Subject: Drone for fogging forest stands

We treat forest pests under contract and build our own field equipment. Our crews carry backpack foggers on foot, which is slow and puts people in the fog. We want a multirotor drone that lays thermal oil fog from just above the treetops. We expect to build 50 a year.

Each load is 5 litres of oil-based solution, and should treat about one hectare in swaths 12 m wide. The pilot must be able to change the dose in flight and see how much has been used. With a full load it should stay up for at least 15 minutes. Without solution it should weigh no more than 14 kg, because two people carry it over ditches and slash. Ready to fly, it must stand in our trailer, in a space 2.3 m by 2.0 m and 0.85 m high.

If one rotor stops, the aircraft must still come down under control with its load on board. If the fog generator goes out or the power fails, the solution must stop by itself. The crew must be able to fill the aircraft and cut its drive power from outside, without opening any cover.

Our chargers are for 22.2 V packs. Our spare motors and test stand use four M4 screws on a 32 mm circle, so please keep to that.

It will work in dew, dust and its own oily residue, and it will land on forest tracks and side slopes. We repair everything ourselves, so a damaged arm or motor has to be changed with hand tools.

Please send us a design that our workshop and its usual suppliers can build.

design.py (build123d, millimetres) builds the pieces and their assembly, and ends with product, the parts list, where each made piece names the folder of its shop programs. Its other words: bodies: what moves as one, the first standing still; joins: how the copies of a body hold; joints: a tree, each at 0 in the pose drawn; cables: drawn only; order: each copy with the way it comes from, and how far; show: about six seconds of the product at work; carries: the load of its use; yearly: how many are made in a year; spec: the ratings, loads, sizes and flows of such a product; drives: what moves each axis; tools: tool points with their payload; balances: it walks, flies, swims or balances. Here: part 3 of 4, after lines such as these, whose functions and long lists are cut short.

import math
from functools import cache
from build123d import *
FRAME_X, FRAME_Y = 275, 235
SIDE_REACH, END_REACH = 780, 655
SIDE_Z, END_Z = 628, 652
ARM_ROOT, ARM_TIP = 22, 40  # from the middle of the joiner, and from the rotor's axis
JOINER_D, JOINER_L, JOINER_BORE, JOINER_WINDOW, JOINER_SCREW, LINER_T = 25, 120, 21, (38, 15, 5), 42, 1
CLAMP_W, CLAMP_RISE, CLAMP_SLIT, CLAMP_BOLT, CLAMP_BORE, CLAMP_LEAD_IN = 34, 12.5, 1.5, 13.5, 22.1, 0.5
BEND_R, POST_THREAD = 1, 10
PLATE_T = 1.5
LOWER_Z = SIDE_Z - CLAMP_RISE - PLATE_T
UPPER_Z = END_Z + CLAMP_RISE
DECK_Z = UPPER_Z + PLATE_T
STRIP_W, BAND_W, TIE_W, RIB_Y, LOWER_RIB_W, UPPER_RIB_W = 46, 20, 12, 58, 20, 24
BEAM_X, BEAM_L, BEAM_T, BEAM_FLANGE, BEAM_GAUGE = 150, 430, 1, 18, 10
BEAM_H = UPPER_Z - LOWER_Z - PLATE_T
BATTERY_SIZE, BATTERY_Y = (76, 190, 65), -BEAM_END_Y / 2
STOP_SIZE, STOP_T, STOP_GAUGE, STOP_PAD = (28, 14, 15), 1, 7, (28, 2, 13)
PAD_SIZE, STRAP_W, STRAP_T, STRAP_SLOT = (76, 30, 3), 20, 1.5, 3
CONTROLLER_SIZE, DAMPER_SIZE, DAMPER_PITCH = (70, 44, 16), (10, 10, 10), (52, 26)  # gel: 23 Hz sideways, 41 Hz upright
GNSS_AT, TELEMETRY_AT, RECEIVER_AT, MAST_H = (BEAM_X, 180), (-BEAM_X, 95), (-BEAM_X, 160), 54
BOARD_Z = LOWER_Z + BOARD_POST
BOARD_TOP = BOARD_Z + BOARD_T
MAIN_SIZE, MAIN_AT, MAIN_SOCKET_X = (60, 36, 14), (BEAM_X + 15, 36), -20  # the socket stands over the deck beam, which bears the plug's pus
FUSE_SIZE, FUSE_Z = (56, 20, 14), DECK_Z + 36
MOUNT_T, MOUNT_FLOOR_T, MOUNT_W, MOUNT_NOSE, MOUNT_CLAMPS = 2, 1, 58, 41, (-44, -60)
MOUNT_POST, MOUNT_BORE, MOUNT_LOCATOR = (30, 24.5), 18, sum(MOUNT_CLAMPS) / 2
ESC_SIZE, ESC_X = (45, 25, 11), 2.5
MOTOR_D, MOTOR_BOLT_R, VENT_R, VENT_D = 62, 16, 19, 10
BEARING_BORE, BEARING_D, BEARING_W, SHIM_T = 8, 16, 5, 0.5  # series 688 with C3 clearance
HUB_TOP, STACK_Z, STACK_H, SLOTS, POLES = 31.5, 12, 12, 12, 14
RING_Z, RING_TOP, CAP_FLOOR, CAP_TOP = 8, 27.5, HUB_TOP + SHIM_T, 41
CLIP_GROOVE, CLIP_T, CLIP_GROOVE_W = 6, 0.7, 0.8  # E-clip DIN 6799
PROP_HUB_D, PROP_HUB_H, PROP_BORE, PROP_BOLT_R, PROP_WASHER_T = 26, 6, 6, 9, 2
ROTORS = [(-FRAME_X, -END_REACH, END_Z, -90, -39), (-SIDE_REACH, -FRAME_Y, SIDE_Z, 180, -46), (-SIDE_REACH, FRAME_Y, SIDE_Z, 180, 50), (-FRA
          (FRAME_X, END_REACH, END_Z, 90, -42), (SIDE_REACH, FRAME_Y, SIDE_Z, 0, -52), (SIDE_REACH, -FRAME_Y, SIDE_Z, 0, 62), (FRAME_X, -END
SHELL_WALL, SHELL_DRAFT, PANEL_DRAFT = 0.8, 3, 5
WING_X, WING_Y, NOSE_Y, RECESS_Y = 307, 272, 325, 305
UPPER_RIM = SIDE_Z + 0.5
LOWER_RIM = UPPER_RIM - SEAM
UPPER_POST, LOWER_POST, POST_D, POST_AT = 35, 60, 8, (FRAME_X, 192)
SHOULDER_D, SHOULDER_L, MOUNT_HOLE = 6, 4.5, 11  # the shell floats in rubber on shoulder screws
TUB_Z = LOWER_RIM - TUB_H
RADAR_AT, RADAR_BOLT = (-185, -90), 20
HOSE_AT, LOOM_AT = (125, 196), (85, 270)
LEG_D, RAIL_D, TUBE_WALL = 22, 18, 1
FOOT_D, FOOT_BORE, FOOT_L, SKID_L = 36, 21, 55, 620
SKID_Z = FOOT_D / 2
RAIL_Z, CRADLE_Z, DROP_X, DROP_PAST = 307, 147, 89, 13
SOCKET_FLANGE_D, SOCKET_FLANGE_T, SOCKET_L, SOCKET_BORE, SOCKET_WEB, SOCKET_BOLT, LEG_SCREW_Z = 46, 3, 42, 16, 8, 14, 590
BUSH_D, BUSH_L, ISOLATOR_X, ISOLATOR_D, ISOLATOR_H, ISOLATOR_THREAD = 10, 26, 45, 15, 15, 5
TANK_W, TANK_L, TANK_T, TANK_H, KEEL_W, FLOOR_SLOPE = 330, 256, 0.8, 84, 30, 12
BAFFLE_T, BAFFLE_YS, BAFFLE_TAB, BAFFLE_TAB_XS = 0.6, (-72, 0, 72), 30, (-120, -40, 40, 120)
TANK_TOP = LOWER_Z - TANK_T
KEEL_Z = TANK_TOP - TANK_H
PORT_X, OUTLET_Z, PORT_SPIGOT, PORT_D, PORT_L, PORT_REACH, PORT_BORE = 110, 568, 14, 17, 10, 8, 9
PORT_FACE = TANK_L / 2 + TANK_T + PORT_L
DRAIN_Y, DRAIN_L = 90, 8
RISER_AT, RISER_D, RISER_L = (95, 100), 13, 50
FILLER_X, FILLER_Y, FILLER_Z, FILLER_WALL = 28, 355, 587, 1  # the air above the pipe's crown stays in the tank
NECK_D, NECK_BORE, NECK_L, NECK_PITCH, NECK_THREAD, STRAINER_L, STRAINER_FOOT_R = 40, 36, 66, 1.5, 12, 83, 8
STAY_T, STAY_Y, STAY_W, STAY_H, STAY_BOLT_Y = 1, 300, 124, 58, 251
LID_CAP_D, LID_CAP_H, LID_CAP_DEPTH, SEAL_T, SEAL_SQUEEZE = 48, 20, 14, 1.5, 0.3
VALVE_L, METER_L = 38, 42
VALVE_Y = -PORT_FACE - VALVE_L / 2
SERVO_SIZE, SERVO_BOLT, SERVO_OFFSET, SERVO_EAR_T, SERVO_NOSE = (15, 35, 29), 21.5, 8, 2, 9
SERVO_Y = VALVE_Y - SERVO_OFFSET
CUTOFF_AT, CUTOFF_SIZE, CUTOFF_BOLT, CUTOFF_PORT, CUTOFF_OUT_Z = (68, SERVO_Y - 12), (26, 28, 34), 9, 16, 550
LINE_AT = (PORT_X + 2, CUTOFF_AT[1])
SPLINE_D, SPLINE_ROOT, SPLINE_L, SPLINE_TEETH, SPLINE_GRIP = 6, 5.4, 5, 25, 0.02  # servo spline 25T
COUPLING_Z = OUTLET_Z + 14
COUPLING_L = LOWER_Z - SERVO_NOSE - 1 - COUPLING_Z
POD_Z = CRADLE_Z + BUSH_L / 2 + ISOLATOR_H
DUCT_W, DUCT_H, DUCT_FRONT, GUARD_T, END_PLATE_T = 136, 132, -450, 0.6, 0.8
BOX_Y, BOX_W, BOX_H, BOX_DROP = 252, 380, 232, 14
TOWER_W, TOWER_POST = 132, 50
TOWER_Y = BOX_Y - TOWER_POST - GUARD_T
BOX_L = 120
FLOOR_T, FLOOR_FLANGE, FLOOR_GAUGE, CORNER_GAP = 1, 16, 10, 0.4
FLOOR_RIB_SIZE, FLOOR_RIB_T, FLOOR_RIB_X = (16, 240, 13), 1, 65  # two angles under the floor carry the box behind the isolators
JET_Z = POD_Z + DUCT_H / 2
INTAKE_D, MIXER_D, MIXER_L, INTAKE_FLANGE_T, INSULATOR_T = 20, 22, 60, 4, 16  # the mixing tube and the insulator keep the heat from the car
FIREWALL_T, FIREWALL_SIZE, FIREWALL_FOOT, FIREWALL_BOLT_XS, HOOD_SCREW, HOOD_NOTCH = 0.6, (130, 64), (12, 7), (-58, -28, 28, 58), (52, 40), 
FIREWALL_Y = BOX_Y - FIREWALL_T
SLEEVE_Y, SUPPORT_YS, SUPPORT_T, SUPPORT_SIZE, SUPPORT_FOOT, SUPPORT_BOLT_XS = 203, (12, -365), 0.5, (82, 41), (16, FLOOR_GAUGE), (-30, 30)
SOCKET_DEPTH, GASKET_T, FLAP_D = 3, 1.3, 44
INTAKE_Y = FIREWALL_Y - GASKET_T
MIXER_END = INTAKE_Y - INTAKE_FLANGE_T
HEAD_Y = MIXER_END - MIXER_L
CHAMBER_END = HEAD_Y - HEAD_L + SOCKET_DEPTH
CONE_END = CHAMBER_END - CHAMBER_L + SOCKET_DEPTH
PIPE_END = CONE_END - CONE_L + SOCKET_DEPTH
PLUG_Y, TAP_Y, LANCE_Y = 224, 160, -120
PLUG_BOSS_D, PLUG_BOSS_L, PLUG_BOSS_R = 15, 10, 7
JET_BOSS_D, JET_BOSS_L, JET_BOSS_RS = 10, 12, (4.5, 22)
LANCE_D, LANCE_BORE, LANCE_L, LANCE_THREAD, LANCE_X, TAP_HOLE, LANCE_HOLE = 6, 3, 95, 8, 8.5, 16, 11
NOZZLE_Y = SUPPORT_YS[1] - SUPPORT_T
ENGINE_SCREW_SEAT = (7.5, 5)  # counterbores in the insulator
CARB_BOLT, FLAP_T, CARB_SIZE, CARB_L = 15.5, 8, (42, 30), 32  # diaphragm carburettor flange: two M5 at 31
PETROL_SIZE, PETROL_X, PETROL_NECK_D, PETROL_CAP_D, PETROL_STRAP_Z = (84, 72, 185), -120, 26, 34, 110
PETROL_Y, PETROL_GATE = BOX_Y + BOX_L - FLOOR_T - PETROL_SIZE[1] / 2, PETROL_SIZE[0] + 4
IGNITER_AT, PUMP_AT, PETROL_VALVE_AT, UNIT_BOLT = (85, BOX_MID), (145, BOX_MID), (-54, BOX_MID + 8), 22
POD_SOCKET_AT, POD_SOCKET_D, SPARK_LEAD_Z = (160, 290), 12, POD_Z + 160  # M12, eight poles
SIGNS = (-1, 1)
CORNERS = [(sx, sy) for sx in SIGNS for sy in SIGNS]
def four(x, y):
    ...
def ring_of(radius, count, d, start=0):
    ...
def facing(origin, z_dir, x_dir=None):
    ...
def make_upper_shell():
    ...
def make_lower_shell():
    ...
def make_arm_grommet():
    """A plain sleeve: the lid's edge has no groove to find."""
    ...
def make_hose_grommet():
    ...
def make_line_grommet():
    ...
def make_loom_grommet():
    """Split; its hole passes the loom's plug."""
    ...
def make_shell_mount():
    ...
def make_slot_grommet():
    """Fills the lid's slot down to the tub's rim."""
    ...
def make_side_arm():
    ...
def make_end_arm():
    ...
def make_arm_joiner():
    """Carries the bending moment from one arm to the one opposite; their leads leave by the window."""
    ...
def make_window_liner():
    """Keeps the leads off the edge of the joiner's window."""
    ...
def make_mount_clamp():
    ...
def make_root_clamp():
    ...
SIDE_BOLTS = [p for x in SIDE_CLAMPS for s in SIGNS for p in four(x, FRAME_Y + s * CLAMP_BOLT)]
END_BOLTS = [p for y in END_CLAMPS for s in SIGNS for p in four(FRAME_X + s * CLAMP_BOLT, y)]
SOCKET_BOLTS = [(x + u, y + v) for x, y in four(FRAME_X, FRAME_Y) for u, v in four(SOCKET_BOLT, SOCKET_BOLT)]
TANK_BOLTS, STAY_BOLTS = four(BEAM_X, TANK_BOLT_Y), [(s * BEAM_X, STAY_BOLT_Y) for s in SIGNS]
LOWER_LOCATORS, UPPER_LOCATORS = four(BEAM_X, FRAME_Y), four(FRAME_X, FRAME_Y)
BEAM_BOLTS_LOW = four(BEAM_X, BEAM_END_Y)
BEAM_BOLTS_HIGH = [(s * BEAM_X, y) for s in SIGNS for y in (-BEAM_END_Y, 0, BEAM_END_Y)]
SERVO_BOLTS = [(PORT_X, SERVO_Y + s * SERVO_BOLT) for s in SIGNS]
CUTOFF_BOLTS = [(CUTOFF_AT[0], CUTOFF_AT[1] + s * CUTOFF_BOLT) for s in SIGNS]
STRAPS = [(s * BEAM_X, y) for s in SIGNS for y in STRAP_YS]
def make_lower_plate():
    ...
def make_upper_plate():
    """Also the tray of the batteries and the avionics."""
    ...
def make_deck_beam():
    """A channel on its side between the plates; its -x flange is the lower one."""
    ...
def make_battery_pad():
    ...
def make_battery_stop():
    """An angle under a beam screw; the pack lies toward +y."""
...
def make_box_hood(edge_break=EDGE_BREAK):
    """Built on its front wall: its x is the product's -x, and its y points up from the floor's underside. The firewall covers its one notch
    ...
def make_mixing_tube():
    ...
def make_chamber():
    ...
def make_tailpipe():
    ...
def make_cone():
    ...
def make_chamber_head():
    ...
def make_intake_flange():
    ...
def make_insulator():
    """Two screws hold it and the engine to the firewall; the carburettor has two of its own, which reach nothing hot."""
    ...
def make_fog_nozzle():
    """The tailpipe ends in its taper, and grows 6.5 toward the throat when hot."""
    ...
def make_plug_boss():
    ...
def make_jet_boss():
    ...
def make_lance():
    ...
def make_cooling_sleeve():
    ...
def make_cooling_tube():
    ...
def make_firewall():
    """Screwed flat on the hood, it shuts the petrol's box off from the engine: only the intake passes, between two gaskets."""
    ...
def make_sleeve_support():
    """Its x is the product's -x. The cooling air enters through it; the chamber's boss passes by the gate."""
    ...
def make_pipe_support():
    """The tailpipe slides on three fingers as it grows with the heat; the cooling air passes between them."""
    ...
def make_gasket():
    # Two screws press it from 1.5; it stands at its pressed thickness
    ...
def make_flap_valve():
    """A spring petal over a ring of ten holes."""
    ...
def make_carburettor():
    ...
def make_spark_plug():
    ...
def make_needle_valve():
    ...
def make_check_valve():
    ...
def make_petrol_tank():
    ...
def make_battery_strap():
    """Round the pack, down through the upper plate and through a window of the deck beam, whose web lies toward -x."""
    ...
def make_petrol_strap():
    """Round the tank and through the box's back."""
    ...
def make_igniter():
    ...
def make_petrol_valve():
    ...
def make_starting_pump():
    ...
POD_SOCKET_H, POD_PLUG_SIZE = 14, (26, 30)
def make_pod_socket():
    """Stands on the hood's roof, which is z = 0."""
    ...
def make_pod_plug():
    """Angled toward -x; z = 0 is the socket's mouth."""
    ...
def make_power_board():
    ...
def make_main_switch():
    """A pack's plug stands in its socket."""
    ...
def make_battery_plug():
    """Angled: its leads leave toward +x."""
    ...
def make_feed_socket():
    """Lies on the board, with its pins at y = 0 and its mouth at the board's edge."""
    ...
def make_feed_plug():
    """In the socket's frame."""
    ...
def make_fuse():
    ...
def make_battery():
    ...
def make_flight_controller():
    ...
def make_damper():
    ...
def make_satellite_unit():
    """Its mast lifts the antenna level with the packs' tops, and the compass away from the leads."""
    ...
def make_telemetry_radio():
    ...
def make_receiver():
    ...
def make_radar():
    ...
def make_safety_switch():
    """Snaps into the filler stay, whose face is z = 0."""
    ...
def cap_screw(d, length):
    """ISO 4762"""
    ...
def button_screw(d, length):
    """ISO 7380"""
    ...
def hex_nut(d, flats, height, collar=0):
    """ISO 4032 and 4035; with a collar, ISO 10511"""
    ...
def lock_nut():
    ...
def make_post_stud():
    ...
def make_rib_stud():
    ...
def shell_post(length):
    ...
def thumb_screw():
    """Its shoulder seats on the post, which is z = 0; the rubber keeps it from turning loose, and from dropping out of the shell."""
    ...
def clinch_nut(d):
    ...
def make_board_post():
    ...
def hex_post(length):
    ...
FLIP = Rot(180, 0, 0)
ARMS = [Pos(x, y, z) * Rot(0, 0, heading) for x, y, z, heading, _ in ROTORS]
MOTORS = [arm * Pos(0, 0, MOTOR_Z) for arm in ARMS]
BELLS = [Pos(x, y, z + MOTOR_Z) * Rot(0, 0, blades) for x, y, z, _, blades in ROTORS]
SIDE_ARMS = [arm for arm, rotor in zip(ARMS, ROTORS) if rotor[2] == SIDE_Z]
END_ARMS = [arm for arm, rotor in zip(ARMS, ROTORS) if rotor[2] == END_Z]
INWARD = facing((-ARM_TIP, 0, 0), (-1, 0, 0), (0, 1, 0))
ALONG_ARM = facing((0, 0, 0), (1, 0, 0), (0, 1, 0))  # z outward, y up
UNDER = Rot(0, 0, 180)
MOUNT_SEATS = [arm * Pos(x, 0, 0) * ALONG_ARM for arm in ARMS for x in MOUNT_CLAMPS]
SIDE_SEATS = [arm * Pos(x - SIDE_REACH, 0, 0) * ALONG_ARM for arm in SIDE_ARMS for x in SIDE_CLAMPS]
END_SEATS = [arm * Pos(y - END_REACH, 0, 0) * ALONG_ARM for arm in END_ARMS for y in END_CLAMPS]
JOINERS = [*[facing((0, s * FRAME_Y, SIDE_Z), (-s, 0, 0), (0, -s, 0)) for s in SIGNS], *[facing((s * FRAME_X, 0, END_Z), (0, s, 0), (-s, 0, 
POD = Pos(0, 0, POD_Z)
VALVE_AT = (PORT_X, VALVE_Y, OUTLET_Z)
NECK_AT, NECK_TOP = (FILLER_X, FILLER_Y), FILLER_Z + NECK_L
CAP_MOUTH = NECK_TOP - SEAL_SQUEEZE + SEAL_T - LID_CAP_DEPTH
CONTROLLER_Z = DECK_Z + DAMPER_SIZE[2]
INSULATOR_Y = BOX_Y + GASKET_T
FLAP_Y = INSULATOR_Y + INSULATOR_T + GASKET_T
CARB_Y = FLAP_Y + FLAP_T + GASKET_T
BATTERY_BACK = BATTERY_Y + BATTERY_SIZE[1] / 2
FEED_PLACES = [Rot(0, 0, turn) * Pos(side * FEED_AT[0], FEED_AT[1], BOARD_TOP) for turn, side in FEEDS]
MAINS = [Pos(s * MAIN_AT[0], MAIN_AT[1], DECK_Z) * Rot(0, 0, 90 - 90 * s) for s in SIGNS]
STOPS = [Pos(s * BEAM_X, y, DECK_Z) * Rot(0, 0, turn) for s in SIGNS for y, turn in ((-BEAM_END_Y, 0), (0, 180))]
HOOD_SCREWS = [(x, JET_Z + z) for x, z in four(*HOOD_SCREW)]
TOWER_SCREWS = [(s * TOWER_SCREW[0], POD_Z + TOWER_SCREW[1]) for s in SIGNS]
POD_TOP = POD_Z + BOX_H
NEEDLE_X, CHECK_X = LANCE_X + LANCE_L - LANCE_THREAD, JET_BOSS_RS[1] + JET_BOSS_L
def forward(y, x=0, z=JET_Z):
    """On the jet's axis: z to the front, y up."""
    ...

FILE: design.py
def rearward(y, x=0, z=JET_Z):
    return facing((x, y, z), (0, 1, 0), (-1, 0, 0))


def to_right(x, y):
    return facing((x, y, JET_Z), (1, 0, 0), (0, 1, 0))


def nut_places(screws):
    return [POD * facing(Vector(place) - Vector(way) * (over + FLOOR_T), -Vector(way)) for place, way, over in screws]


def at(places, z, piece):
    return [Pos(x, y, z) * piece for x, y in places]


def under(places, z, piece):
    return [Pos(x, y, z) * FLIP * piece for x, y in places]


def under_floor(places, piece):
    return [Pos(x, y, POD_Z - FLOOR_RIB_T * ((x, y) in THROUGH_RIBS)) * FLIP * piece for x, y in places]


def copies(places, piece):
    return [place * piece for place in places]


if __name__ == "__main__":
    assembly = Compound(children=[
        *copies([forward(SKID_L / 2, s * FRAME_X, SKID_Z) for s in SIGNS], make_skid()),  # Skid
        *copies([Pos(x, y, SKID_Z) * Rot(0, 0, 0 if x > 0 else 180) for x, y in four(FRAME_X, FRAME_Y)], make_leg()),  # Leg
        *at(four((FRAME_X + DROP_X) / 2, FRAME_Y), RAIL_Z, make_rail()),  # Rail
        *at(four(DROP_X, FRAME_Y), CRADLE_Z - DROP_PAST, make_drop_tube()),  # Drop tube
        *at([(0, s * FRAME_Y) for s in SIGNS], CRADLE_Z, make_cradle_tube()),  # Cradle tube
        *at(four(ISOLATOR_X, FRAME_Y), CRADLE_Z - BUSH_L / 2, make_cradle_bush()),  # Cradle bush
        *copies([facing((sx * FRAME_X, sy * (SKID_L / 2 - FOOT_L), SKID_Z), (0, sy, 0)) for sx, sy in CORNERS], make_foot()),  # Foot
        *copies([*[facing((sx * FRAME_X, sy * SKID_L / 2, SKID_Z), (0, sy, 0)) for sy in SIGNS for sx in SIGNS], *at(four(DROP_X, FRAME_Y), RAIL_Z + DROP_PAST, Pos()), *under(four(DROP_X, FRAME_Y), CRADLE_Z - DROP_PAST, Pos())], make_tube_plug()),  # Tube plug

        POD * make_pod_floor(),  # Pod floor-1
        *copies([*nut_places(SIDE_SCREWS + REAR_SCREWS), *under_floor(FIREWALL_BOLTS + SUPPORT_BOLTS, Pos())], clinch_nut(3)),  # Floor nut
        *copies([Pos(0, FLOOR_RIB_Y, POD_Z) * Rot(0, 0, turn) * FLIP for turn in (180, 0)], make_floor_rib()),  # Floor rib
        *under(RIB_STUDS, POD_Z + FLOOR_T, make_rib_stud()),  # Rib stud
        *under(RIB_STUDS, POD_Z - FLOOR_RIB_T, hex_nut(3, 5.5, 2.4, 1.3)),  # Rib nut
        *at(four(ISOLATOR_X, FRAME_Y), POD_Z - ISOLATOR_H, make_isolator()),  # Isolator
        *at(four(ISOLATOR_X, FRAME_Y), POD_Z + FLOOR_T, button_screw(4, 5)),  # Isolator screw
        *under(four(ISOLATOR_X, FRAME_Y), CRADLE_Z - BUSH_L / 2, cap_screw(4, 30)),  # Cradle screw
        forward(INTAKE_Y) * make_intake_flange(),  # Intake flange-1
        forward(MIXER_END) * make_mixing_tube(),  # Mixing tube-1
        forward(HEAD_Y) * make_chamber_head(),  # Chamber head-1
        forward(CHAMBER_END) * make_chamber(),  # Chamber-1
        forward(CONE_END) * make_cone(),  # Cone-1
        forward(PIPE_END) * make_tailpipe(),  # Tailpipe-1
        Pos(0, PLUG_Y, JET_Z + PLUG_BOSS_R) * make_plug_boss(),  # Plug boss-1
        *copies([to_right(r, y) for r, y in zip(JET_BOSS_RS, (LANCE_Y, TAP_Y))], make_jet_boss()),  # Jet boss
        forward(SLEEVE_Y) * make_cooling_sleeve(),  # Cooling sleeve-1
        forward(SUPPORT_YS[0] - SUPPORT_T) * make_cooling_tube(),  # Cooling tube-1
        forward(NOZZLE_Y) * make_fog_nozzle(),  # Fog nozzle-1
        forward(BOX_Y) * make_firewall(),  # Firewall-1
        rearward(SLEEVE_Y) * make_sleeve_support(),  # Sleeve support-1
        *copies([forward(y) for y in SUPPORT_YS], make_pipe_support()),  # Pipe support
        *at(FIREWALL_BOLTS, POD_Z + FLOOR_T + FIREWALL_T, button_screw(3, 6)),  # Firewall screw
        *at(SUPPORT_BOLTS, POD_Z + FLOOR_T + SUPPORT_T, button_screw(3, 6)),  # Support screw
        *copies([rearward(y - GASKET_T) for y in (FIREWALL_Y, INSULATOR_Y, FLAP_Y, CARB_Y)], make_gasket()),  # Gasket
        rearward(INSULATOR_Y) * make_insulator(),  # Insulator-1
        *copies([rearward(INSULATOR_Y + INSULATOR_T - ENGINE_SCREW_SEAT[1], 0, JET_Z + s * CARB_BOLT) for s in SIGNS], cap_screw(4, 20)),  # Engine screw
        rearward(FLAP_Y) * make_flap_valve(),  # Flap valve-1
        rearward(CARB_Y) * make_carburettor(),  # Carburettor-1
        *copies([rearward(CARB_Y + CARB_L, s * CARB_BOLT) for s in SIGNS], cap_screw(5, 55)),  # Carburettor screw
        Pos(0, PLUG_Y, JET_Z + PLUG_BOSS_R + PLUG_BOSS_L) * make_spark_plug(),  # Spark plug-1
        to_right(LANCE_X, LANCE_Y) * make_lance(),  # Lance-1
        to_right(NEEDLE_X, LANCE_Y) * make_needle_valve(),  # Needle valve-1
        to_right(CHECK_X, TAP_Y) * make_check_valve(),  # Check valve-1
        Pos(PETROL_X, PETROL_Y, POD_Z + FLOOR_T) * make_petrol_tank(),  # Petrol tank-1
        Pos(PETROL_X, BOX_BACK, POD_Z + PETROL_STRAP_Z) * Rot(0, 0, 180) * make_petrol_strap(),  # Petrol strap-1
        Pos(*IGNITER_AT, POD_Z + FLOOR_T) * make_igniter(),  # Igniter-1
        Pos(*PUMP_AT, POD_Z + FLOOR_T) * make_starting_pump(),  # Starting pump-1
        Pos(*PETROL_VALVE_AT, POD_Z + FLOOR_T) * make_petrol_valve(),  # Petrol valve-1
        *under_floor(UNIT_BOLTS, button_screw(3, 6)),  # Unit screw
        Pos(0, DUCT_MID, POD_Z + DUCT_H) * Rot(0, 180, 0) * make_duct(),  # Duct-1
        forward(DUCT_FRONT + END_PLATE_T) * make_end_plate(),  # End plate-1
        rearward(TOWER_Y, 0, POD_Z + DUCT_H) * make_tower(),  # Tower-1
        rearward(BOX_Y, 0, POD_Z) * make_box_hood(),  # Box hood-1
        *copies([forward(FIREWALL_Y, x, z) for x, z in HOOD_SCREWS], button_screw(3, 6)),  # Hood screw
        *copies([rearward(BOX_Y + GUARD_T, x, z) for x, z in HOOD_SCREWS], hex_nut(3, 5.5, 2.4)),  # Hood nut
        *copies([forward(BOX_Y, x, z) for x, z in TOWER_SCREWS], hex_post(TOWER_POST)),  # Tower post
        *copies([side(y, x, z) for side, y in ((rearward, BOX_Y + GUARD_T), (forward, TOWER_Y)) for x, z in TOWER_SCREWS], button_screw(3, 6)),  # Tower screw
        Pos(*POD_SOCKET_AT, POD_TOP) * make_pod_socket(),  # Pod socket-1
        Pos(*POD_SOCKET_AT, POD_TOP - GUARD_T) * FLIP * hex_nut(POD_SOCKET_D, 18, 6),  # Pod socket nut-1
        Pos(*POD_SOCKET_AT, POD_TOP + POD_SOCKET_H) * make_pod_plug(),  # Pod plug-1
        forward(BOX_BACK, 0, POD_Z) * make_box_back(),  # Box back-1
        *copies(nut_places(TOP_SCREWS), clinch_nut(3)),  # Back nut
        *copies([POD * facing(place, way) for place, way, _ in SIDE_SCREWS], button_screw(3, 6)),  # Guard screw
        *copies([POD * facing(place, way) for place, way, _ in REAR_SCREWS + TOP_SCREWS], button_screw(3, 6)),  # Back screw

        Pos(0, 0, LOWER_Z) * make_lower_plate(),  # Lower plate-1
        Pos(0, 0, UPPER_Z) * make_upper_plate(),  # Upper plate-1
        *under(four(FRAME_X, FRAME_Y), LOWER_Z, make_leg_socket()),  # Leg socket
        *at(SOCKET_BOLTS, LOWER_Z + PLATE_T, button_screw(3, 5)),  # Socket screw
        *copies([facing((sx * (FRAME_X + LEG_D / 2), sy * FRAME_Y, LEG_SCREW_Z), (sx, 0, 0)) for sx, sy in CORNERS], cap_screw(4, 20)),  # Leg screw
        *copies([facing((s * (BEAM_X - BEAM_GAUGE), 0, UPPER_Z - BEAM_H / 2), (s, 0, 0), (0, 0, 1)) for s in SIGNS], make_deck_beam()),  # Deck beam

        *copies([*[Pos(x, y, LOWER_Z + PLATE_T + BEAM_T) for x, y in BEAM_BOLTS_LOW + TANK_BOLTS], *[Pos(x, y, UPPER_Z - BEAM_T) * FLIP for x, y in BEAM_BOLTS_HIGH]], clinch_nut(4)),  # Beam nut
        *under(BEAM_BOLTS_LOW, LOWER_Z, button_screw(4, 6)),  # Lower beam screw
        *copies(STOPS, make_battery_stop()),  # Battery stop
        *copies(STOPS, make_stop_pad()),  # Stop pad
        *copies([Pos(x, y, DECK_Z + STOP_T * (y <= 0)) for x, y in BEAM_BOLTS_HIGH], button_screw(4, 8)),  # Upper beam screw
        *copies(JOINERS, make_arm_joiner()),  # Arm joiner
        *copies([arm * INWARD for arm in SIDE_ARMS], make_side_arm()),  # Side arm
        *copies([arm * INWARD for arm in END_ARMS], make_end_arm()),  # End arm
        *copies(JOINERS, make_window_liner()),  # Window liner
        *copies([joiner * facing((0, JOINER_D / 2, s * JOINER_SCREW), (0, 1, 0)) for joiner in JOINERS for s in SIGNS], button_screw(3, 3)),  # Joiner screw
        *copies([*under(LOWER_LOCATORS, LOWER_Z, Pos()), *at(UPPER_LOCATORS, DECK_Z, Pos())], button_screw(3, 4)),  # Arm locating screw
        *copies([arm * Pos(WING_X - 5 - SIDE_REACH, 0, 0) * ALONG_ARM for arm in SIDE_ARMS], make_arm_grommet()),  # Arm grommet
        *copies([arm * Pos(WING_Y - 1 - END_REACH, 0, 0) * ALONG_ARM for arm in END_ARMS], make_slot_grommet()),  # Slot grommet
        *copies(MOUNT_SEATS, make_mount_clamp()),  # Mount clamp
        *copies([*SIDE_SEATS, *[seat * UNDER for seat in END_SEATS]], make_root_clamp()),  # Root clamp
        *at(SIDE_BOLTS + END_BOLTS, DECK_Z, cap_screw(3, 60)),  # Root bolt
        *under(SIDE_BOLTS + END_BOLTS, LOWER_Z, lock_nut()),  # Root nut
        *copies([*at(four(*POST_AT), UPPER_Z, Pos()), *under(four(*POST_AT), LOWER_Z + PLATE_T, Pos())], make_post_stud()),  # Post stud
        *at(four(*POST_AT), DECK_Z, shell_post(UPPER_POST)),  # Upper post
        *under(four(*POST_AT), LOWER_Z, shell_post(LOWER_POST)),  # Lower post

        *copies([arm * Pos(0, 0, CLAMP_RISE) for arm in ARMS], make_mount_plate()),  # Mount plate
        *copies([arm * Pos(0, 0, -CLAMP_RISE - MOUNT_FLOOR_T) for arm in ARMS], make_mount_floor()),  # Mount floor
        *copies(ARMS, make_mount_skirt()),  # Mount skirt
        *copies([arm * Pos(x, y, -CLAMP_RISE) for arm in ARMS for x, y in MOUNT_POSTS], hex_post(2 * CLAMP_RISE)),  # Mount post
        *copies([motor * Pos(x, y) for motor in MOTORS for x, y in MOUNT_CLAMP_BOLTS], button_screw(3, 20)),  # Clamp screw
        *copies([motor * Pos(x, y) for motor in MOTORS for x, y in MOUNT_POSTS], button_screw(3, 6)),  # Post screw
        *copies([motor * Pos(MOUNT_LOCATOR, 0) for motor in MOTORS], button_screw(3, 5)),  # Mount locating screw
        *copies([arm * Pos(x, y, -CLAMP_RISE - MOUNT_FLOOR_T) * FLIP for arm in ARMS for x, y in MOUNT_POSTS + MOUNT_CLAMP_BOLTS], button_screw(3, 6)),  # Mount floor screw
        *copies([arm * Pos(ESC_X, 0, -CLAMP_RISE) for arm in ARMS], make_speed_controller()),  # Speed controller
        *copies(MOTORS, make_motor_base()),  # Motor base
        *copies([motor * Pos(x, y, -MOUNT_T) * FLIP for motor in MOTORS for x, y, _ in ring_of(MOTOR_BOLT_R, 4, 0, 45)], button_screw(4, 8)),  # Motor screw
        *copies([arm * Pos(VENT_R, 0, CLAMP_RISE) for arm in ARMS], make_lead_bush()),  # Lead bush
        *copies(MOTORS, make_stator()),  # Stator
        *copies([motor * Pos(0, 0, z) for motor in MOTORS for z in (0, HUB_TOP - BEARING_W)], make_bearing_outer()),  # Bearing outer ring
        *copies([bell * Pos(0, 0, z) for bell in BELLS for z in (0, HUB_TOP - BEARING_W)], make_bearing_inner()),  # Bearing inner ring
        *copies([bell * Pos(0, 0, BEARING_W) for bell in BELLS], make_bearing_spacer()),  # Bearing spacer
        *copies([bell * Pos(0, 0, z) for bell in BELLS for z in (-SHIM_T, HUB_TOP)], make_shim()),  # Shim
        *copies([motor * Pos(0, 0, -SHIM_T - CLIP_T) for motor in MOTORS], make_shaft_clip()),  # Shaft clip
        *copies(BELLS, make_motor_shaft()),  # Motor shaft
        *copies(BELLS, make_motor_cap()),  # Motor cap
        *copies(BELLS, make_magnet_ring()),  # Magnet ring
        *copies([bell * Pos(0, 0, CAP_TOP) for bell in BELLS[0::2]], make_left_propeller()),  # Left propeller
        *copies([bell * Pos(0, 0, CAP_TOP) for bell in BELLS[1::2]], make_right_propeller()),  # Right propeller
        *copies([bell * Pos(0, 0, CAP_TOP + PROP_HUB_H) for bell in BELLS], make_propeller_washer()),  # Propeller washer
        *copies([bell * Pos(s * PROP_BOLT_R, 0, CAP_TOP + PROP_HUB_H + PROP_WASHER_T) for bell in BELLS for s in SIGNS], cap_screw(3, 16)),  # Propeller screw

        Pos(0, 0, KEEL_Z) * make_tank_body(),  # Tank body-1
        forward(-(TANK_L + TANK_T) / 2, 0, KEEL_Z) * make_tank_end(),  # Tank end-1
        forward((TANK_L + TANK_T) / 2, 0, KEEL_Z) * make_tank_back(),  # Tank back-1
        *copies([forward(y, 0, KEEL_Z) for y in BAFFLE_YS], make_tank_baffle()),  # Tank baffle
        Pos(0, 0, TANK_TOP) * make_tank_lid(),  # Tank lid-1
        rearward(PORT_L - PORT_FACE, PORT_X, OUTLET_Z) * make_tank_port(),  # Tank port-1
        Pos(PICK_UP_CORNERS[0]) * make_pick_up(),  # Pick up-1
        Pos(0, DRAIN_Y, KEEL_Z) * make_drain_boss(),  # Drain boss-1
        Pos(0, DRAIN_Y, KEEL_Z - DRAIN_L) * FLIP * make_drain_plug(),  # Drain plug-1
        Pos(*RISER_AT, TANK_TOP) * make_riser(),  # Riser-1
        Pos(*RISER_AT, TANK_TOP + RISER_L) * make_inlet_valve(),  # Inlet valve-1
        facing((FILLER_X, TANK_L / 2, FILLER_Z), (0, 1, 0), (0, 0, -1)) * make_filler_pipe(),  # Filler pipe-1
        facing((*NECK_AT, FILLER_Z), (0, 0, 1), (0, 1, 0)) * make_tank_neck(),  # Tank neck-1
        Pos(0, 0, LOWER_Z) * Rot(0, 180, 0) * make_filler_stay(),  # Filler stay-1
        *at(STAY_BOLTS, LOWER_Z + PLATE_T, clinch_nut(3)),  # Stay nut
        *under(STAY_BOLTS, LOWER_Z - STAY_T, button_screw(3, 6)),  # Stay screw
        Pos(*NECK_AT, FILLER_Z - math.sqrt((NECK_D / 2 - FILLER_WALL) ** 2 - STRAINER_FOOT_R ** 2)) * make_strainer(),  # Strainer-1
        Pos(*NECK_AT, NECK_TOP - SEAL_SQUEEZE) * make_cap_seal(),  # Cap seal-1
        Pos(*NECK_AT, CAP_MOUTH) * FLIP * make_tank_cap(),  # Tank cap-1
        Pos(*NECK_AT, CAP_MOUTH + LID_CAP_H) * make_relief_valve(),  # Relief valve-1
        *under(TANK_BOLTS, TANK_TOP, button_screw(4, 8)),  # Tank screw
        forward(-PORT_FACE, PORT_X, OUTLET_Z) * make_valve_body(),  # Valve body-1
        Pos(VALVE_AT) * make_valve_ball(),  # Valve ball-1
        forward(-PORT_FACE - VALVE_L, PORT_X, OUTLET_Z) * make_flow_meter(),  # Flow meter-1
        Pos(PORT_X, VALVE_Y, COUPLING_Z) * make_valve_coupling(),  # Valve coupling-1
        Pos(PORT_X, SERVO_Y, LOWER_Z) * make_servo_case(),  # Servo case-1
        Pos(PORT_X, VALVE_Y, COUPLING_Z + COUPLING_L - SPLINE_L) * make_servo_spline(),  # Servo spline-1
        *under(SERVO_BOLTS, LOWER_Z - SERVO_EAR_T, button_screw(3, 10)),  # Servo screw
        *at(SERVO_BOLTS, LOWER_Z + PLATE_T, lock_nut()),  # Servo nut
        Pos(*CUTOFF_AT, LOWER_Z) * FLIP * make_cutoff_valve(),  # Cutoff valve-1
        *at(CUTOFF_BOLTS, LOWER_Z + PLATE_T, button_screw(3, 6)),  # Cutoff screw

        *at(four(RIB_Y, RIB_Y), LOWER_Z, make_board_post()),  # Board post
        Pos(0, 0, BOARD_Z) * make_power_board(),  # Power board-1
        *at(four(RIB_Y, RIB_Y), BOARD_TOP, button_screw(3, 6)),  # Board screw
        *copies(MAINS, make_main_switch()),  # Main switch
        *copies([main * Pos(MAIN_SOCKET_X, 0, MAIN_SIZE[2]) for main in MAINS], make_battery_plug()),  # Battery plug
        *copies(FEED_PLACES, make_feed_socket()),  # Feed socket
        *copies(FEED_PLACES, make_feed_plug()),  # Feed plug
        *at(STRAPS, DECK_Z, make_battery_pad()),  # Battery pad
        *at([(s * BEAM_X, BATTERY_Y) for s in SIGNS], DECK_Z + PAD_SIZE[2], make_battery()),  # Battery
        *copies([rearward(BATTERY_BACK, s * BEAM_X, FUSE_Z) for s in SIGNS], make_fuse()),  # Fuse
        *copies([(forward if x > 0 else rearward)(y, x, UPPER_Z) for x, y in STRAPS], make_battery_strap()),  # Battery strap
        *at([(x, y - RIB_Y) for x, y in four(DAMPER_PITCH[0] / 2, DAMPER_PITCH[1] / 2)], DECK_Z, make_damper()),  # Damper
        Pos(0, -RIB_Y, CONTROLLER_Z) * make_flight_controller(),  # Flight controller-1
        Pos(*GNSS_AT, DECK_Z) * make_satellite_unit(),  # Satellite unit-1
        Pos(*TELEMETRY_AT, DECK_Z) * make_telemetry_radio(),  # Telemetry radio-1
        Pos(*RECEIVER_AT, DECK_Z) * make_receiver(),  # Receiver-1

        Pos(0, 0, LOWER_RIM) * FLIP * make_lower_shell(),  # Lower shell-1
        Pos(*RADAR_AT, TUB_Z + SHELL_WALL) * make_radar(),  # Radar-1
        *under([(RADAR_AT[0], RADAR_AT[1] + s * RADAR_BOLT) for s in SIGNS], TUB_Z, button_screw(3, 6)),  # Radar screw
        rearward(STAY_Y, -FILLER_X, FILLER_Z) * make_safety_switch(),  # Safety switch-1
        *copies([Pos(*LINE_AT, TUB_Z + SHELL_WALL / 2), forward(BOX_Y + GUARD_T / 2, 0, SPARK_LEAD_Z)], make_line_grommet()),  # Line grommet
        Pos(*LOOM_AT, TUB_Z + SHELL_WALL / 2) * make_loom_grommet(),  # Loom grommet-1
        Pos(*HOSE_AT, TUB_Z + SHELL_WALL / 2) * make_hose_grommet(),  # Hose grommet-1
        *under(four(*POST_AT), LOWER_Z - LOWER_POST, thumb_screw()),  # Lower shell screw
        Pos(0, 0, UPPER_RIM) * make_upper_shell(),  # Upper shell-1
        *copies([*at(four(*POST_AT), LOWER_Z - LOWER_POST - SHOULDER_L / 2, Pos()), *under(four(*POST_AT), DECK_Z + UPPER_POST + SHOULDER_L / 2, Pos())], make_shell_mount()),  # Shell mount
        *at(four(*POST_AT), DECK_Z + UPPER_POST, thumb_screw()),  # Upper shell screw
    ])


# ================ Product
def named(piece, first, last=None):
    """Copies first to last; with one number, the first so many."""
    first, last = (1, first) if last is None else (first, last)
    return [f"{piece}-{k}" for k in range(first, last + 1)]


def of_rotor(k, piece, each=1):
    return named(piece, (k - 1) * each + 1, k * each)


def made(name, material, finish, **more):
    return {name: {"folder": name.lower().replace(" ", "_"), "material": material, "finish": finish, **more}}


def bought(name, what, finish, material, grams, **more):
    return {name: {"bought": what, "finish": finish, "material": material, "grams": grams, **more}}


def thread(male, d, pitch, z0, z1, x=0, y=0):
    return {"male": male, "d": d, "pitch": pitch, "from": [x, y, z0], "to": [x, y, z1]}


def feet(bolt):
    return [thread(False, 3, 0.5, 0, 7, y=s * bolt) for s in SIGNS]


def post_threads(length, d=3, pitch=0.5):
    return [thread(False, d, pitch, 0, POST_THREAD), thread(False, d, pitch, length, length - POST_THREAD)]


BAR, STRONG, SHEET, STAINLESS = "aluminium 6061-T6", "aluminium 7075-T6", "aluminium 5052-H32", "stainless steel 304"
BLACK, ANODISED, SILVER = "#16171a paint", "#16171a anodised aluminium", "#c4c9cc paint"
MOTOR_KIT = "frameless brushless outrunner motor 5212, 420 rpm/V, 22.2 V, 48 A peak"
VALVE = "ball valve DN4, M10 x 1, stainless with FKM seats"
SERVO = "waterproof mini servo 5 V 1 A, 0.9 N m"
ARM_TUBE = "roll-wrapped high-modulus carbon tube 22 h9 x 19, 150 GPa, cross-drilled, {} long"
STRAP = "hook-and-loop strap 20 x 400"
THUMB_SCREW = "shoulder thumb screw M4 x 8, shoulder 6 x 4.5, with knurled plastic head"
SHELL_POST = "round standoff 8 x {}, with steel thread inserts M4"
STANDARD = {**dict.fromkeys(("Firewall screw", "Support screw", "Unit screw", "Guard screw", "Back screw", "Hood screw", "Tower screw", "Post screw", "Mount floor screw", "Board screw", "Radar screw",
                             "Stay screw", "Cutoff screw"), "ISO7380 M3x6"),
            **dict.fromkeys(("Root nut", "Servo nut"), "ISO10511 M3"), **dict.fromkeys(("Floor nut", "Back nut", "Stay nut"), "CLINCH M3"), "Beam nut": "CLINCH M4", "Board post": "STANDOFF M3x8", "Post stud": "STUD M4x10",
            "Hood nut": "ISO4032 M3", "Pod socket nut": "ISO4035 M12x1", "Isolator screw": "ISO7380 M4x5", "Cradle screw": "ISO4762 M4x30", "Engine screw": "ISO4762 M4x20", "Carburettor screw": "ISO4762 M5x55",
            "Socket screw": "ISO7380 M3x5", "Leg screw": "ISO4762 M4x20", "Lower beam screw": "ISO7380 M4x6", "Upper beam screw": "ISO7380 M4x8", "Root bolt": "ISO4762 M3x60", "Clamp screw": "ISO7380 M3x20",
            "Joiner screw": "ISO7380 M3x3", "Arm locating screw": "ISO7380 M3x4", "Mount locating screw": "ISO7380 M3x5",
            "Motor screw": "ISO7380 M4x8", "Bearing outer ring": "BEARING 688", "Bearing inner ring": "BEARING 688", "Shaft clip": "DIN6799 6", "Propeller screw": "ISO4762 M3x16",
            "Tank screw": "ISO7380 M4x8", "Servo screw": "ISO7380 M3x10", "Rib stud": "STUD M3x8"}

PIECES = {
    **made("Upper shell", "ASA", "#101114 plastic"), **made("Lower shell", "ASA", "#101114 plastic"),
    **made("Lower plate", BAR, ANODISED), **made("Upper plate", BAR, ANODISED), **made("Deck beam", SHEET, "aluminium"), **made("Arm joiner", BAR, ANODISED),
    **made("Mount clamp", STRONG, ANODISED), **made("Root clamp", STRONG, ANODISED), **made("Leg socket", BAR, ANODISED), **made("Battery pad", "rubber NBR", "black rubber"),
    **made("Battery stop", SHEET, "aluminium"), **made("Slot grommet", "foam", "black rubber"), **made("Bearing spacer", BAR, "aluminium"),
    **made("Mount plate", STRONG, ANODISED), **made("Mount floor", SHEET, ANODISED), **made("Mount skirt", SHEET, ANODISED), **made("Propeller washer", BAR, ANODISED),
    **made("Motor base", BAR, ANODISED), **made("Motor cap", BAR, ANODISED), **made("Motor shaft", "stainless steel 303", "stainless steel"),
    **made("Skid", BAR, BLACK), **made("Leg", BAR, BLACK), **made("Rail", BAR, BLACK), **made("Drop tube", BAR, BLACK), **made("Cradle tube", BAR, BLACK), **made("Cradle bush", BAR, BLACK),
    **made("Foot", "foam", "#c9a21c plastic"),
    **{name: piece for n in ("Tank body", "Tank end", "Tank back", "Tank baffle", "Tank lid", "Pick up", "Filler stay") for name, piece in made(n, SHEET, "aluminium").items()},
    **{name: piece for n in ("Tank port", "Drain boss", "Riser", "Filler pipe") for name, piece in made(n, BAR, "aluminium").items()},
    **made("Tank neck", BAR, "aluminium", threads=[thread(True, NECK_D, NECK_PITCH, NECK_L, NECK_L - NECK_THREAD - 3)]),
    **made("Tank cap", "acetal (POM)", "#d8b020 plastic", threads=[thread(False, NECK_D, NECK_PITCH, 0, LID_CAP_RELIEF[1] - LID_CAP_DEPTH)]),
    **made("Cap seal", "rubber FKM", "black rubber"), **made("Valve coupling", "acetal (POM)", "white plastic"),
    **{name: piece for n in ("Pod floor", "Floor rib", "Duct", "End plate", "Tower", "Box hood", "Box back") for name, piece in made(n, SHEET, SILVER).items()},
    **{name: piece for n in ("Intake flange", "Mixing tube", "Chamber", "Chamber head", "Cone", "Tailpipe", "Plug boss", "Cooling sleeve", "Cooling tube", "Fog nozzle", "Firewall", "Sleeve support", "Pipe support")
       for name, piece in made(n, STAINLESS, "stainless steel").items()},
    **made("Insulator", "phenolic laminate", "#6b3f22 plastic"),
    **made("Jet boss", STAINLESS, "stainless steel", threads=[thread(False, LANCE_D, 1, JET_BOSS_L, 0)]),
    **made("Lance", STAINLESS, "stainless steel", threads=[thread(True, LANCE_D, 1, 0, LANCE_THREAD + 2), thread(True, LANCE_D, 1, LANCE_L, LANCE_L - LANCE_THREAD - 2)]),
    **made("Power board", "FR4", "green"),
    **bought("Side arm", ARM_TUBE.format(SIDE_REACH - ARM_ROOT - ARM_TIP), "#1b1c1e plastic", "carbon fibre", 111),
    **bought("End arm", ARM_TUBE.format(END_REACH - ARM_ROOT - ARM_TIP), "#1b1c1e plastic", "carbon fibre", 92),
    **bought("Stator", MOTOR_KIT, "copper", "copper", 112), **bought("Magnet ring", MOTOR_KIT, "blackened steel", "steel", 72),
    **bought("Left propeller", "carbon propeller 18 x 6.1 inch, anticlockwise", "#2b2e36 plastic", "carbon fibre", 32),
    **bought("Right propeller", "carbon propeller 18 x 6.1 inch, clockwise", "#2b2e36 plastic", "carbon fibre", 32),
    **bought("Speed controller", "potted brushless speed controller 22.2 V 60 A", "#a01818 anodised aluminium", "aluminium", 32),
    **bought("Shim", "shim washer 8 x 10 x 0.5", "steel", "steel", 0.11),  # picked in steps of 0.05 to take up the end play
    **bought("Mount post", "hexagon standoff M3 x 25, female", "#70747a anodised aluminium", "aluminium", 1.4, threads=post_threads(2 * CLAMP_RISE)),
    **bought("Tower post", "hexagon standoff M3 x 50, female", "aluminium", "aluminium", 3, threads=post_threads(TOWER_POST)),
    **bought("Upper post", SHELL_POST.format(UPPER_POST), "aluminium", "aluminium", 4.5, threads=post_threads(UPPER_POST, 4, 0.7)),
    **bought("Lower post", SHELL_POST.format(LOWER_POST), "aluminium", "aluminium", 8, threads=post_threads(LOWER_POST, 4, 0.7)),
    **{name: piece for half in ("Upper", "Lower") for name, piece in bought(f"{half} shell screw", THUMB_SCREW, "black plastic", "steel", 2.5, threads=[thread(True, 4, 0.7, 0, -8)]).items()},
    **bought("Shell mount", "grommet 6 x 11", "black rubber", "rubber NBR", 0.8), **bought("Arm grommet", "rubber sleeve 21.5 x 25 x 14", "black rubber", "rubber NBR", 2.1),
    **bought("Hose grommet", "grommet 12 x 16", "black rubber", "rubber NBR", 1.3), **bought("Line grommet", "grommet 6 x 10", "black rubber", "rubber FKM", 1.1),
    **bought("Loom grommet", "split grommet 6 x 20", "black rubber", "rubber NBR", 2.2), **bought("Window liner", "edge trim, 95 long", "black rubber", "rubber NBR", 0.4),
    **bought("Lead bush", "cable bush 8 x 10", "black rubber", "silicone", 0.4), **bought("Tube plug", "soft tube plug 22", "black rubber", "TPE", 1.7),
    **bought("Isolator", "vibration mount 15 x 15, M4 female at both ends", "#b04a2c plastic", "silicone", 6, threads=[thread(False, 4, 0.7, 0, ISOLATOR_THREAD), thread(False, 4, 0.7, ISOLATOR_H, ISOLATOR_H - ISOLATOR_THREAD)]),
    **bought("Rib nut", "all-metal lock nut M3, DIN 980", "steel", "steel", 0.4, threads=[thread(False, 3, 0.5, 0, 3.7)]),
    **bought("Strainer", "filler strainer 36 x 83, 50 mesh", "white plastic", "PP", 5),
    **bought("Valve body", VALVE, "stainless steel", "stainless steel 316", 48, threads=[thread(True, 10, 1, 0, -8), thread(False, 10, 1, VALVE_L, VALVE_L - 9)]),
    **bought("Valve ball", VALVE, "stainless steel", "stainless steel 316", 7),
    **bought("Servo case", SERVO, "black plastic", "PA6", 26), **bought("Servo spline", SERVO, "steel", "steel", 3),
    **bought("Flow meter", "turbine flow meter 5 V, 0.05 to 1 L/min, M10 x 1", "white plastic", "acetal (POM)", 18, threads=[thread(True, 10, 1, 0, -8)]),
    **bought("Cutoff valve", "solenoid valve 12 V 4 W, normally closed, bore 2.5, FKM seat, for 6 mm line", "black plastic", "PPS-GF40", 80, threads=feet(CUTOFF_BOLT)),
    **bought("Inlet valve", "check valve, elbow, FKM seat, M10 x 1 to hose barb 8", "white plastic", "acetal (POM)", 8, threads=[thread(True, 10, 1, 0, -LANCE_THREAD)]),
    **bought("Relief valve", "relief valve 0.15 bar with vent button, M10 x 1", "black plastic", "acetal (POM)", 4, threads=[thread(True, 10, 1, 0, LID_CAP_DEPTH - LID_CAP_H)]),
    **bought("Drain plug", "screw plug M10 x 1 with FKM seal", "aluminium", "aluminium", 3, threads=[thread(True, 10, 1, 0, -DRAIN_L)]),
    **bought("Needle valve", "metering needle valve, elbow, M6 to 6 mm line", "stainless steel", "stainless steel 316", 36, threads=[thread(False, LANCE_D, 1, 0, LANCE_THREAD + 1)]),
    **bought("Check valve", "check valve with 0.1 bar relief on its outlet, elbow, M6 to hose barb 8", "stainless steel", "stainless steel 316", 48, threads=[thread(True, LANCE_D, 1, 0, -LANCE_THREAD)]),
    **bought("Flap valve", "pulse-jet flap valve, ten holes", "aluminium", "aluminium", 27), **bought("Carburettor", "diaphragm carburettor with needle valve and starting air inlet", "aluminium", "aluminium", 95),
    **bought("Gasket", "reinforced graphite gasket 44 x 20, 1.5 thick, pressed to 1.3", "#4a4c50 plastic", "graphite", 2),
    **bought("Spark plug", "resistor spark plug CMR6, M10 x 1", "white plastic", "steel", 15, threads=[thread(True, 10, 1, 0, -8.6)]),
    **bought("Petrol tank", "petrol tank 1 L with cap and pick-up", "#e8e6dc plastic", "HDPE", 90), **bought("Petrol strap", STRAP, "black rubber", "fabric", 7),
    **bought("Igniter", "shielded spark igniter 12 V 6 W with enable input and flame sensing through the plug", "black plastic", "PA6", 75, threads=feet(UNIT_BOLT)),
    **bought("Petrol valve", "solenoid petrol valve 12 V 2 W, normally closed, FKM seat", "#b08d3c plastic", "PA6", 35, threads=feet(UNIT_BOLT)),
    **bought("Starting pump", "diaphragm air pump 12 V 5 W", "#8d9094 plastic", "PA6", 62, threads=feet(UNIT_BOLT)),
    **bought("Battery", "semi-solid lithium polymer battery 22.2 V 22 Ah, 10 C peak, with balance lead, protection and thermistor", "#1f3f9a plastic", "lithium polymer", 1950),
    **bought("Fuse", "MIDI fuse 150 A 32 V in a covered holder", "black plastic", "PA6", 20),
    **bought("Feed socket", "keyed right-angle socket XT60PW-F, 60 A", "#e0a816 plastic", "PA6", 4), **bought("Feed plug", "keyed plug XT60, 60 A", "#e0a816 plastic", "PA6", 3.5),
    **bought("Battery strap", STRAP, "black rubber", "fabric", 7), **bought("Stop pad", "self-adhesive foam strip 13 x 2, 28 long", "black rubber", "foam", 0.1),
    **bought("Main switch", "solid-state main switch 22.2 V 150 A, 250 A peak, with pre-charge, current sensor, latching off input and keyed socket", "#3a3d42 anodised aluminium", "aluminium", 55),
    **bought("Battery plug", "keyed angled plug, two poles, 150 A, 250 A peak", "#e0a816 plastic", "PA6", 14),
    **bought("Pod socket", "keyed panel socket M12, eight poles, 2 A", "steel", "brass", 12, threads=[thread(True, POD_SOCKET_D, 1, 0, -10), thread(True, POD_SOCKET_D, 1, POD_SOCKET_H, 4)]),
    **bought("Pod plug", "keyed angled plug M12, eight poles, 2 A", "black plastic", "PA6", 12, threads=[thread(False, POD_SOCKET_D, 1, -8, 0)]),
    **bought("Flight controller", "flight controller 5 V 3 W with two supply inputs, gyroscopes, accelerometers and barometer", "#3a3d42 plastic", "PC", 55), **bought("Damper", "adhesive gel damper, 0.3 N/mm in shear", "#3d7fc4 plastic", "silicone", 1),
    **bought("Satellite unit", "satellite receiver with compass on a mast, 5 V 0.5 W", "black plastic", "PC", 40), **bought("Telemetry radio", "telemetry radio 5 V 1 W with antenna", "black plastic", "PC", 24),
    **bought("Receiver", "radio control receiver 5 V 0.3 W", "black plastic", "PC", 11), **bought("Radar", "radar height sensor 24 GHz, 5 V 1.5 W", "#d9d9d4 plastic", "PC", 50, threads=feet(RADAR_BOLT)),
    **bought("Safety switch", "snap-in latching stop button 16 mm, two poles, 24 V 1 A", "#b81c1c plastic", "PA6", 10),
    **{name: {"bought": what} for name, what in STANDARD.items()},
}

EIGHT = range(1, len(ROTORS) + 1)
SIDE_OF = {k: n for n, k in enumerate([k for k in EIGHT if ROTORS[k - 1][2] == SIDE_Z], 1)}
END_OF = {k: n for n, k in enumerate([k for k in EIGHT if ROTORS[k - 1][2] == END_Z], 1)}
ARM_OF = {**{k: f"Side arm-{n}" for k, n in SIDE_OF.items()}, **{k: f"End arm-{n}" for k, n in END_OF.items()}}
GROMMET_OF = {**{k: f"Arm grommet-{n}" for k, n in SIDE_OF.items()}, **{k: f"Slot grommet-{n}" for k, n in END_OF.items()}}
PROPELLER_OF = {k: f"{'Left' if k % 2 else 'Right'} propeller-{(k + 1) // 2}" for k in EIGHT}
OPPOSITE = [(2, 7), (3, 6), (1, 4), (8, 5)]  # the two arms of each joiner
OUTWARD = {k: [round(math.cos(math.radians(ROTORS[k - 1][3]))), round(math.sin(math.radians(ROTORS[k - 1][3]))), 0] for k in EIGHT}
ROOT_CLAMPS = {k: of_rotor(SIDE_OF.get(k) or END_OF[k] + 4, "Root clamp", 2) for k in EIGHT}  # outer, inner

BODIES = {
    "frame": ["Lower plate-1"],
    **{f"rotor {k}": [PROPELLER_OF[k], *[c for piece in ("Motor cap", "Magnet ring", "Motor shaft", "Bearing spacer", "Shaft clip", "Propeller washer") for c in of_rotor(k, piece)],
                      *[c for piece in ("Bearing inner ring", "Shim", "Propeller screw") for c in of_rotor(k, piece, 2)]] for k in EIGHT},
    "valve": ["Valve ball-1", "Valve coupling-1", "Servo spline-1"],
}

BEAM_NUTS = [[f"Beam nut-{n}" for n, (x, _) in enumerate(BEAM_BOLTS_LOW + TANK_BOLTS + BEAM_BOLTS_HIGH, 1) if x * s > 0] for s in SIGNS]
FLOOR_NUTS = named("Floor nut", len(SIDE_SCREWS + REAR_SCREWS + FIREWALL_BOLTS + SUPPORT_BOLTS))
RIB_CLINCHES = [FLOOR_NUTS[len(SIDE_SCREWS + REAR_SCREWS) + FIREWALL_BOLTS.index(bolt)] for bolt in RIB_BOLTS]
# All welds are TIG; glue is epoxy in the motors, retaining compound on their bearings, contact adhesive on rubber and foam, and tape under pads, speed controllers, fuses and cased units.
JOINS = [
    *[join for n, (sx, sy) in enumerate(CORNERS, 1) for join in (
        [f"Leg-{n}", f"Skid-{1 + (sx > 0)}", "weld"], [f"Rail-{n}", f"Leg-{n}", "weld"], [f"Rail-{n}", f"Drop tube-{n}", "weld"],
        [f"Cradle tube-{1 + (sy > 0)}", f"Drop tube-{n}", "weld"], [f"Cradle bush-{n}", f"Cradle tube-{1 + (sy > 0)}", "weld"],
        [f"Foot-{n}", f"Skid-{1 + (sx > 0)}", "glue"], [f"Tube plug-{n}", f"Skid-{2 - n % 2}", "press"], *[[f"Tube plug-{n + k}", f"Drop tube-{n}", "press"] for k in (4, 8)],
        [f"Board post-{n}", "Lower plate-1", "press"], [f"Post stud-{n}", "Upper plate-1", "press"], [f"Post stud-{n + 4}", "Lower plate-1", "press"], [f"Window liner-{n}", f"Arm joiner-{n}", "glue"],
        [f"Shell mount-{n}", "Lower shell-1", "snap"], [f"Shell mount-{n + 4}", "Upper shell-1", "snap"],
        [f"Battery pad-{n}", "Upper plate-1", "glue"], [f"Stop pad-{n}", f"Battery stop-{n}", "glue"], [f"Battery strap-{n}", f"Battery-{1 + (sx > 0)}", "tie"],
        [f"Battery strap-{n}", "Upper plate-1", "tie"], [f"Damper-{n}", "Upper plate-1", "glue"], [f"Damper-{n}", "Flight controller-1", "glue"])],
    *[[insert, "Pod floor-1", "press"] for insert in FLOOR_NUTS + named("Rib stud", 4) if insert not in RIB_CLINCHES], *[[nut, f"Floor rib-{n}", "press"] for n, nut in enumerate(RIB_CLINCHES, 1)],
    *[[nut, "Box back-1", "press"] for nut in named("Back nut", 2)], *[[nut, "Lower plate-1", "press"] for nut in named("Stay nut", 2)],
    *[[nut, f"Deck beam-{n}", "press"] for n, nuts in enumerate(BEAM_NUTS, 1) for nut in nuts],

    *[[a, b, "weld"] for a, b in (("Intake flange-1", "Mixing tube-1"), ("Plug boss-1", "Mixing tube-1"), ("Mixing tube-1", "Chamber head-1"), ("Chamber head-1", "Chamber-1"), ("Cone-1", "Chamber-1"), ("Tailpipe-1", "Cone-1"),
                                  ("Jet boss-1", "Tailpipe-1"), ("Jet boss-2", "Chamber-1"), ("Fog nozzle-1", "Pipe support-2"), ("End plate-1", "Duct-1"),
                                  ("Tank lid-1", "Tank body-1"), ("Drain boss-1", "Tank body-1"), ("Riser-1", "Tank lid-1"), ("Tank port-1", "Tank end-1"), ("Pick up-1", "Tank port-1"),
                                  ("Filler pipe-1", "Tank back-1"), ("Tank neck-1", "Filler pipe-1"), ("Filler stay-1", "Filler pipe-1"))],
    *[[wall, other, "weld"] for wall in ("Tank end-1", "Tank back-1", *named("Tank baffle", len(BAFFLE_YS))) for other in ("Tank body-1", "Tank lid-1")],
    *[join for k in EIGHT for join in (
        *[[collar, ARM_OF[k], "clamp"] for collar in ROOT_CLAMPS[k] + of_rotor(k, "Mount clamp", 2)], [GROMMET_OF[k], ARM_OF[k], "press"], [f"Speed controller-{k}", f"Mount floor-{k}", "glue"],
        [f"Lead bush-{k}", f"Motor base-{k}", "press"], [f"Stator-{k}", f"Motor base-{k}", "glue"], [f"Magnet ring-{k}", f"Motor cap-{k}", "glue"], [f"Motor shaft-{k}", f"Motor cap-{k}", "press"], [f"Shaft clip-{k}", f"Motor shaft-{k}", "snap"],
        *[[ring, f"Motor base-{k}", "glue"] for ring in of_rotor(k, "Bearing outer ring", 2)], *[[ring, f"Motor shaft-{k}", "press"] for ring in of_rotor(k, "Bearing inner ring", 2)],
        [f"Feed socket-{k}", "Power board-1", "solder"], [f"Feed plug-{k}", f"Feed socket-{k}", "press"])],
    *[join for n in (1, 2) for join in ([f"Fuse-{n}", f"Battery-{n}", "glue"], [f"Battery plug-{n}", f"Main switch-{n}", "press"])],
    *[[unit_name, "Upper plate-1", "glue"] for unit_name in ("Main switch-1", "Main switch-2", "Satellite unit-1", "Telemetry radio-1", "Receiver-1")],
    ["Petrol strap-1", "Petrol tank-1", "tie"], ["Petrol strap-1", "Box back-1", "tie"], ["Valve coupling-1", "Servo spline-1", "press"],
    *[[g, "Lower shell-1", "snap"] for g in ("Line grommet-1", "Loom grommet-1", "Hose grommet-1")], ["Line grommet-2", "Box hood-1", "snap"], ["Safety switch-1", "Filler stay-1", "snap"],
]

ABOVE, BELOW, LEFT, RIGHT, FRONT, REAR = [0, 0, 1], [0, 0, -1], [-1, 0, 0], [1, 0, 0], [0, -1, 0], [0, 1, 0]


def put(what, way=None, travel=30):
    step = {"put": [what] if isinstance(what, str) else what}
    return {**step, "from": list(way), "travel": travel} if way else step


def group(name, *steps):
    return {"group": name, "steps": list(steps)}


def motor_steps(k):
    """Each bearing is pressed by its inner ring; the outer rings slide into their seats."""
    outer, inner, shim = (of_rotor(k, piece, 2) for piece in ("Bearing outer ring", "Bearing inner ring", "Shim"))
    return [group(f"bell {k}", put(f"Motor cap-{k}"), put(f"Motor shaft-{k}", ABOVE, 50), put(f"Magnet ring-{k}", BELOW, 40), put(shim[1], BELOW, 40), put([outer[1], inner[1]], BELOW, 40), put(f"Bearing spacer-{k}", BELOW, 40)),
            group(f"motor {k}", put(f"Motor base-{k}"), put(f"Stator-{k}", ABOVE), put(f"@bell {k}", ABOVE, 45), put([outer[0], inner[0]], BELOW, 10),
                  put(shim[0], BELOW, 10), put(f"Shaft clip-{k}", [-v for v in OUTWARD[k]], 45), put(f"Mount plate-{k}", BELOW, 10), put([*of_rotor(k, "Motor screw", 4), f"Lead bush-{k}"], BELOW, 15))]


def arm_steps(k):
    """The speed controller's leads go down the open bore with their plugs on."""
    inward, screws = [-v for v in OUTWARD[k]], of_rotor(k, "Mount floor screw", 6)
    return [group(f"mount floor {k}", put(f"Mount floor-{k}"), put(f"Speed controller-{k}", ABOVE, 20), put(f"Mount skirt-{k}", ABOVE), put(of_rotor(k, "Mount post", 2), ABOVE), put(screws[:2], BELOW, 10)),
            group(f"arm {k}", put(ARM_OF[k]), put(GROMMET_OF[k], inward, 300), put(ROOT_CLAMPS[k], inward, 240), put(of_rotor(k, "Mount clamp", 2), OUTWARD[k]),
                  put(f"@mount floor {k}", BELOW, 40), put(screws[2:], BELOW, 10))]


def arm_line_steps(n, pair):
    return group(f"arm line {n}", put(f"Arm joiner-{n}"), put(f"Window liner-{n}", [round(v) for v in JOINERS[n - 1].x_axis.direction], 10),
                 *[put(f"@arm {k}", OUTWARD[k], 60) for k in pair], put(of_rotor(n, "Joiner screw", 2), ABOVE, 10))


ORDER = [
    # Landing gear, welded from left to right
    put("Skid-1"), put(named("Leg", 2), ABOVE), put(named("Rail", 2), RIGHT), put(named("Drop tube", 2), RIGHT), put(named("Cradle tube", 2), RIGHT), put(named("Drop tube", 3, 4), RIGHT),
    put(named("Rail", 3, 4), RIGHT), put(named("Leg", 3, 4), RIGHT), put("Skid-2", BELOW), put(named("Cradle bush", 4), ABOVE),
    put(["Foot-1", "Foot-3"], FRONT, 70), put(["Foot-2", "Foot-4"], REAR, 70), put(named("Tube plug", 2), FRONT), put(named("Tube plug", 3, 4), REAR), put(named("Tube plug", 5, 8), ABOVE), put(named("Tube plug", 9, 12), BELOW),
    # Fogger
    group("mixer", put("Mixing tube-1"), put("Plug boss-1", ABOVE), put("Intake flange-1", REAR), put("Chamber head-1", FRONT)),
    group("nozzle", put("Pipe support-2"), put("Fog nozzle-1", FRONT)),
    group("pulse jet", put("Chamber-1"), put("Jet boss-2", RIGHT), put("@mixer", REAR), put("Cone-1", FRONT), put("Tailpipe-1", FRONT), put("Jet boss-1", RIGHT),
          *[put(c, REAR) for c in ("Gasket-1", "Firewall-1", "Gasket-2", "Insulator-1", named("Engine screw", 2), "Gasket-3", "Flap valve-1", "Gasket-4", "Carburettor-1")], put(named("Carburettor screw", 2), REAR, 60),
          put("Sleeve support-1", FRONT, 630), put("Cooling sleeve-1", FRONT, 620), put("Pipe support-1", FRONT, 420), put("Cooling tube-1", FRONT, 420), put("@nozzle", FRONT, 50), put("Spark plug-1", ABOVE)),
    *[group(f"floor rib {n}", put(f"Floor rib-{n}"), put(nut, BELOW, 8)) for n, nut in enumerate(RIB_CLINCHES, 1)],
    group("fogger", put("Pod floor-1"), *[put(nut, [-v for v in way], 8) for nut, (_, way, _) in zip(FLOOR_NUTS, SIDE_SCREWS + REAR_SCREWS)],
          put([nut for nut in FLOOR_NUTS[len(SIDE_SCREWS + REAR_SCREWS):] if nut not in RIB_CLINCHES], BELOW, 8),
          put(named("Rib stud", 4), ABOVE, 15), put("@floor rib 1", BELOW, 15), put("@floor rib 2", BELOW, 15), put(named("Rib nut", 4), BELOW, 15),
          put(named("Isolator", 4), BELOW), put(named("Isolator screw", 4), ABOVE), put("@pulse jet", ABOVE, 140), put([*named("Firewall screw", 4), *named("Support screw", len(SUPPORT_BOLTS))], ABOVE, 10)),
    put("@fogger", ABOVE, 480), put(named("Cradle screw", 4), BELOW, 40),
    group("hood", put("Box hood-1"), put("Line grommet-2", REAR, 10), put(named("Tower post", 2), FRONT), put(named("Tower screw", 2), REAR, 10), put("Pod socket-1", ABOVE), put("Pod socket nut-1", BELOW, 15)),
    put("@hood", ABOVE, 460), put(named("Hood screw", 4), FRONT, 10), put(named("Hood nut", 4), REAR, 130),
    {"put": ["Igniter-1", "Starting pump-1", "Petrol valve-1"], "path": [[0, 0, FLOOR_FLANGE + 4], [0, BOX_L, 0]]}, put(named("Unit screw", len(UNIT_BOLTS)), BELOW, 10),
    group("duct", put("Duct-1"), put("End plate-1", FRONT)), put("@duct", FRONT, 720), *[put(f"Guard screw-{n}", way, 10) for n, (_, way, _) in enumerate(SIDE_SCREWS, 1)],
    put("Tower-1", ABOVE, 110), put(named("Tower screw", 3, 4), FRONT, 10),
    group("box back", put("Box back-1"), put(named("Back nut", 2), BELOW, 8), put("Petrol tank-1", FRONT), {"put": ["Petrol strap-1"], "in_place": "wound"}),
    put("@box back", REAR, 90), put(named("Back screw", 2), REAR, 10), put(named("Back screw", 3, 4), ABOVE, 10),
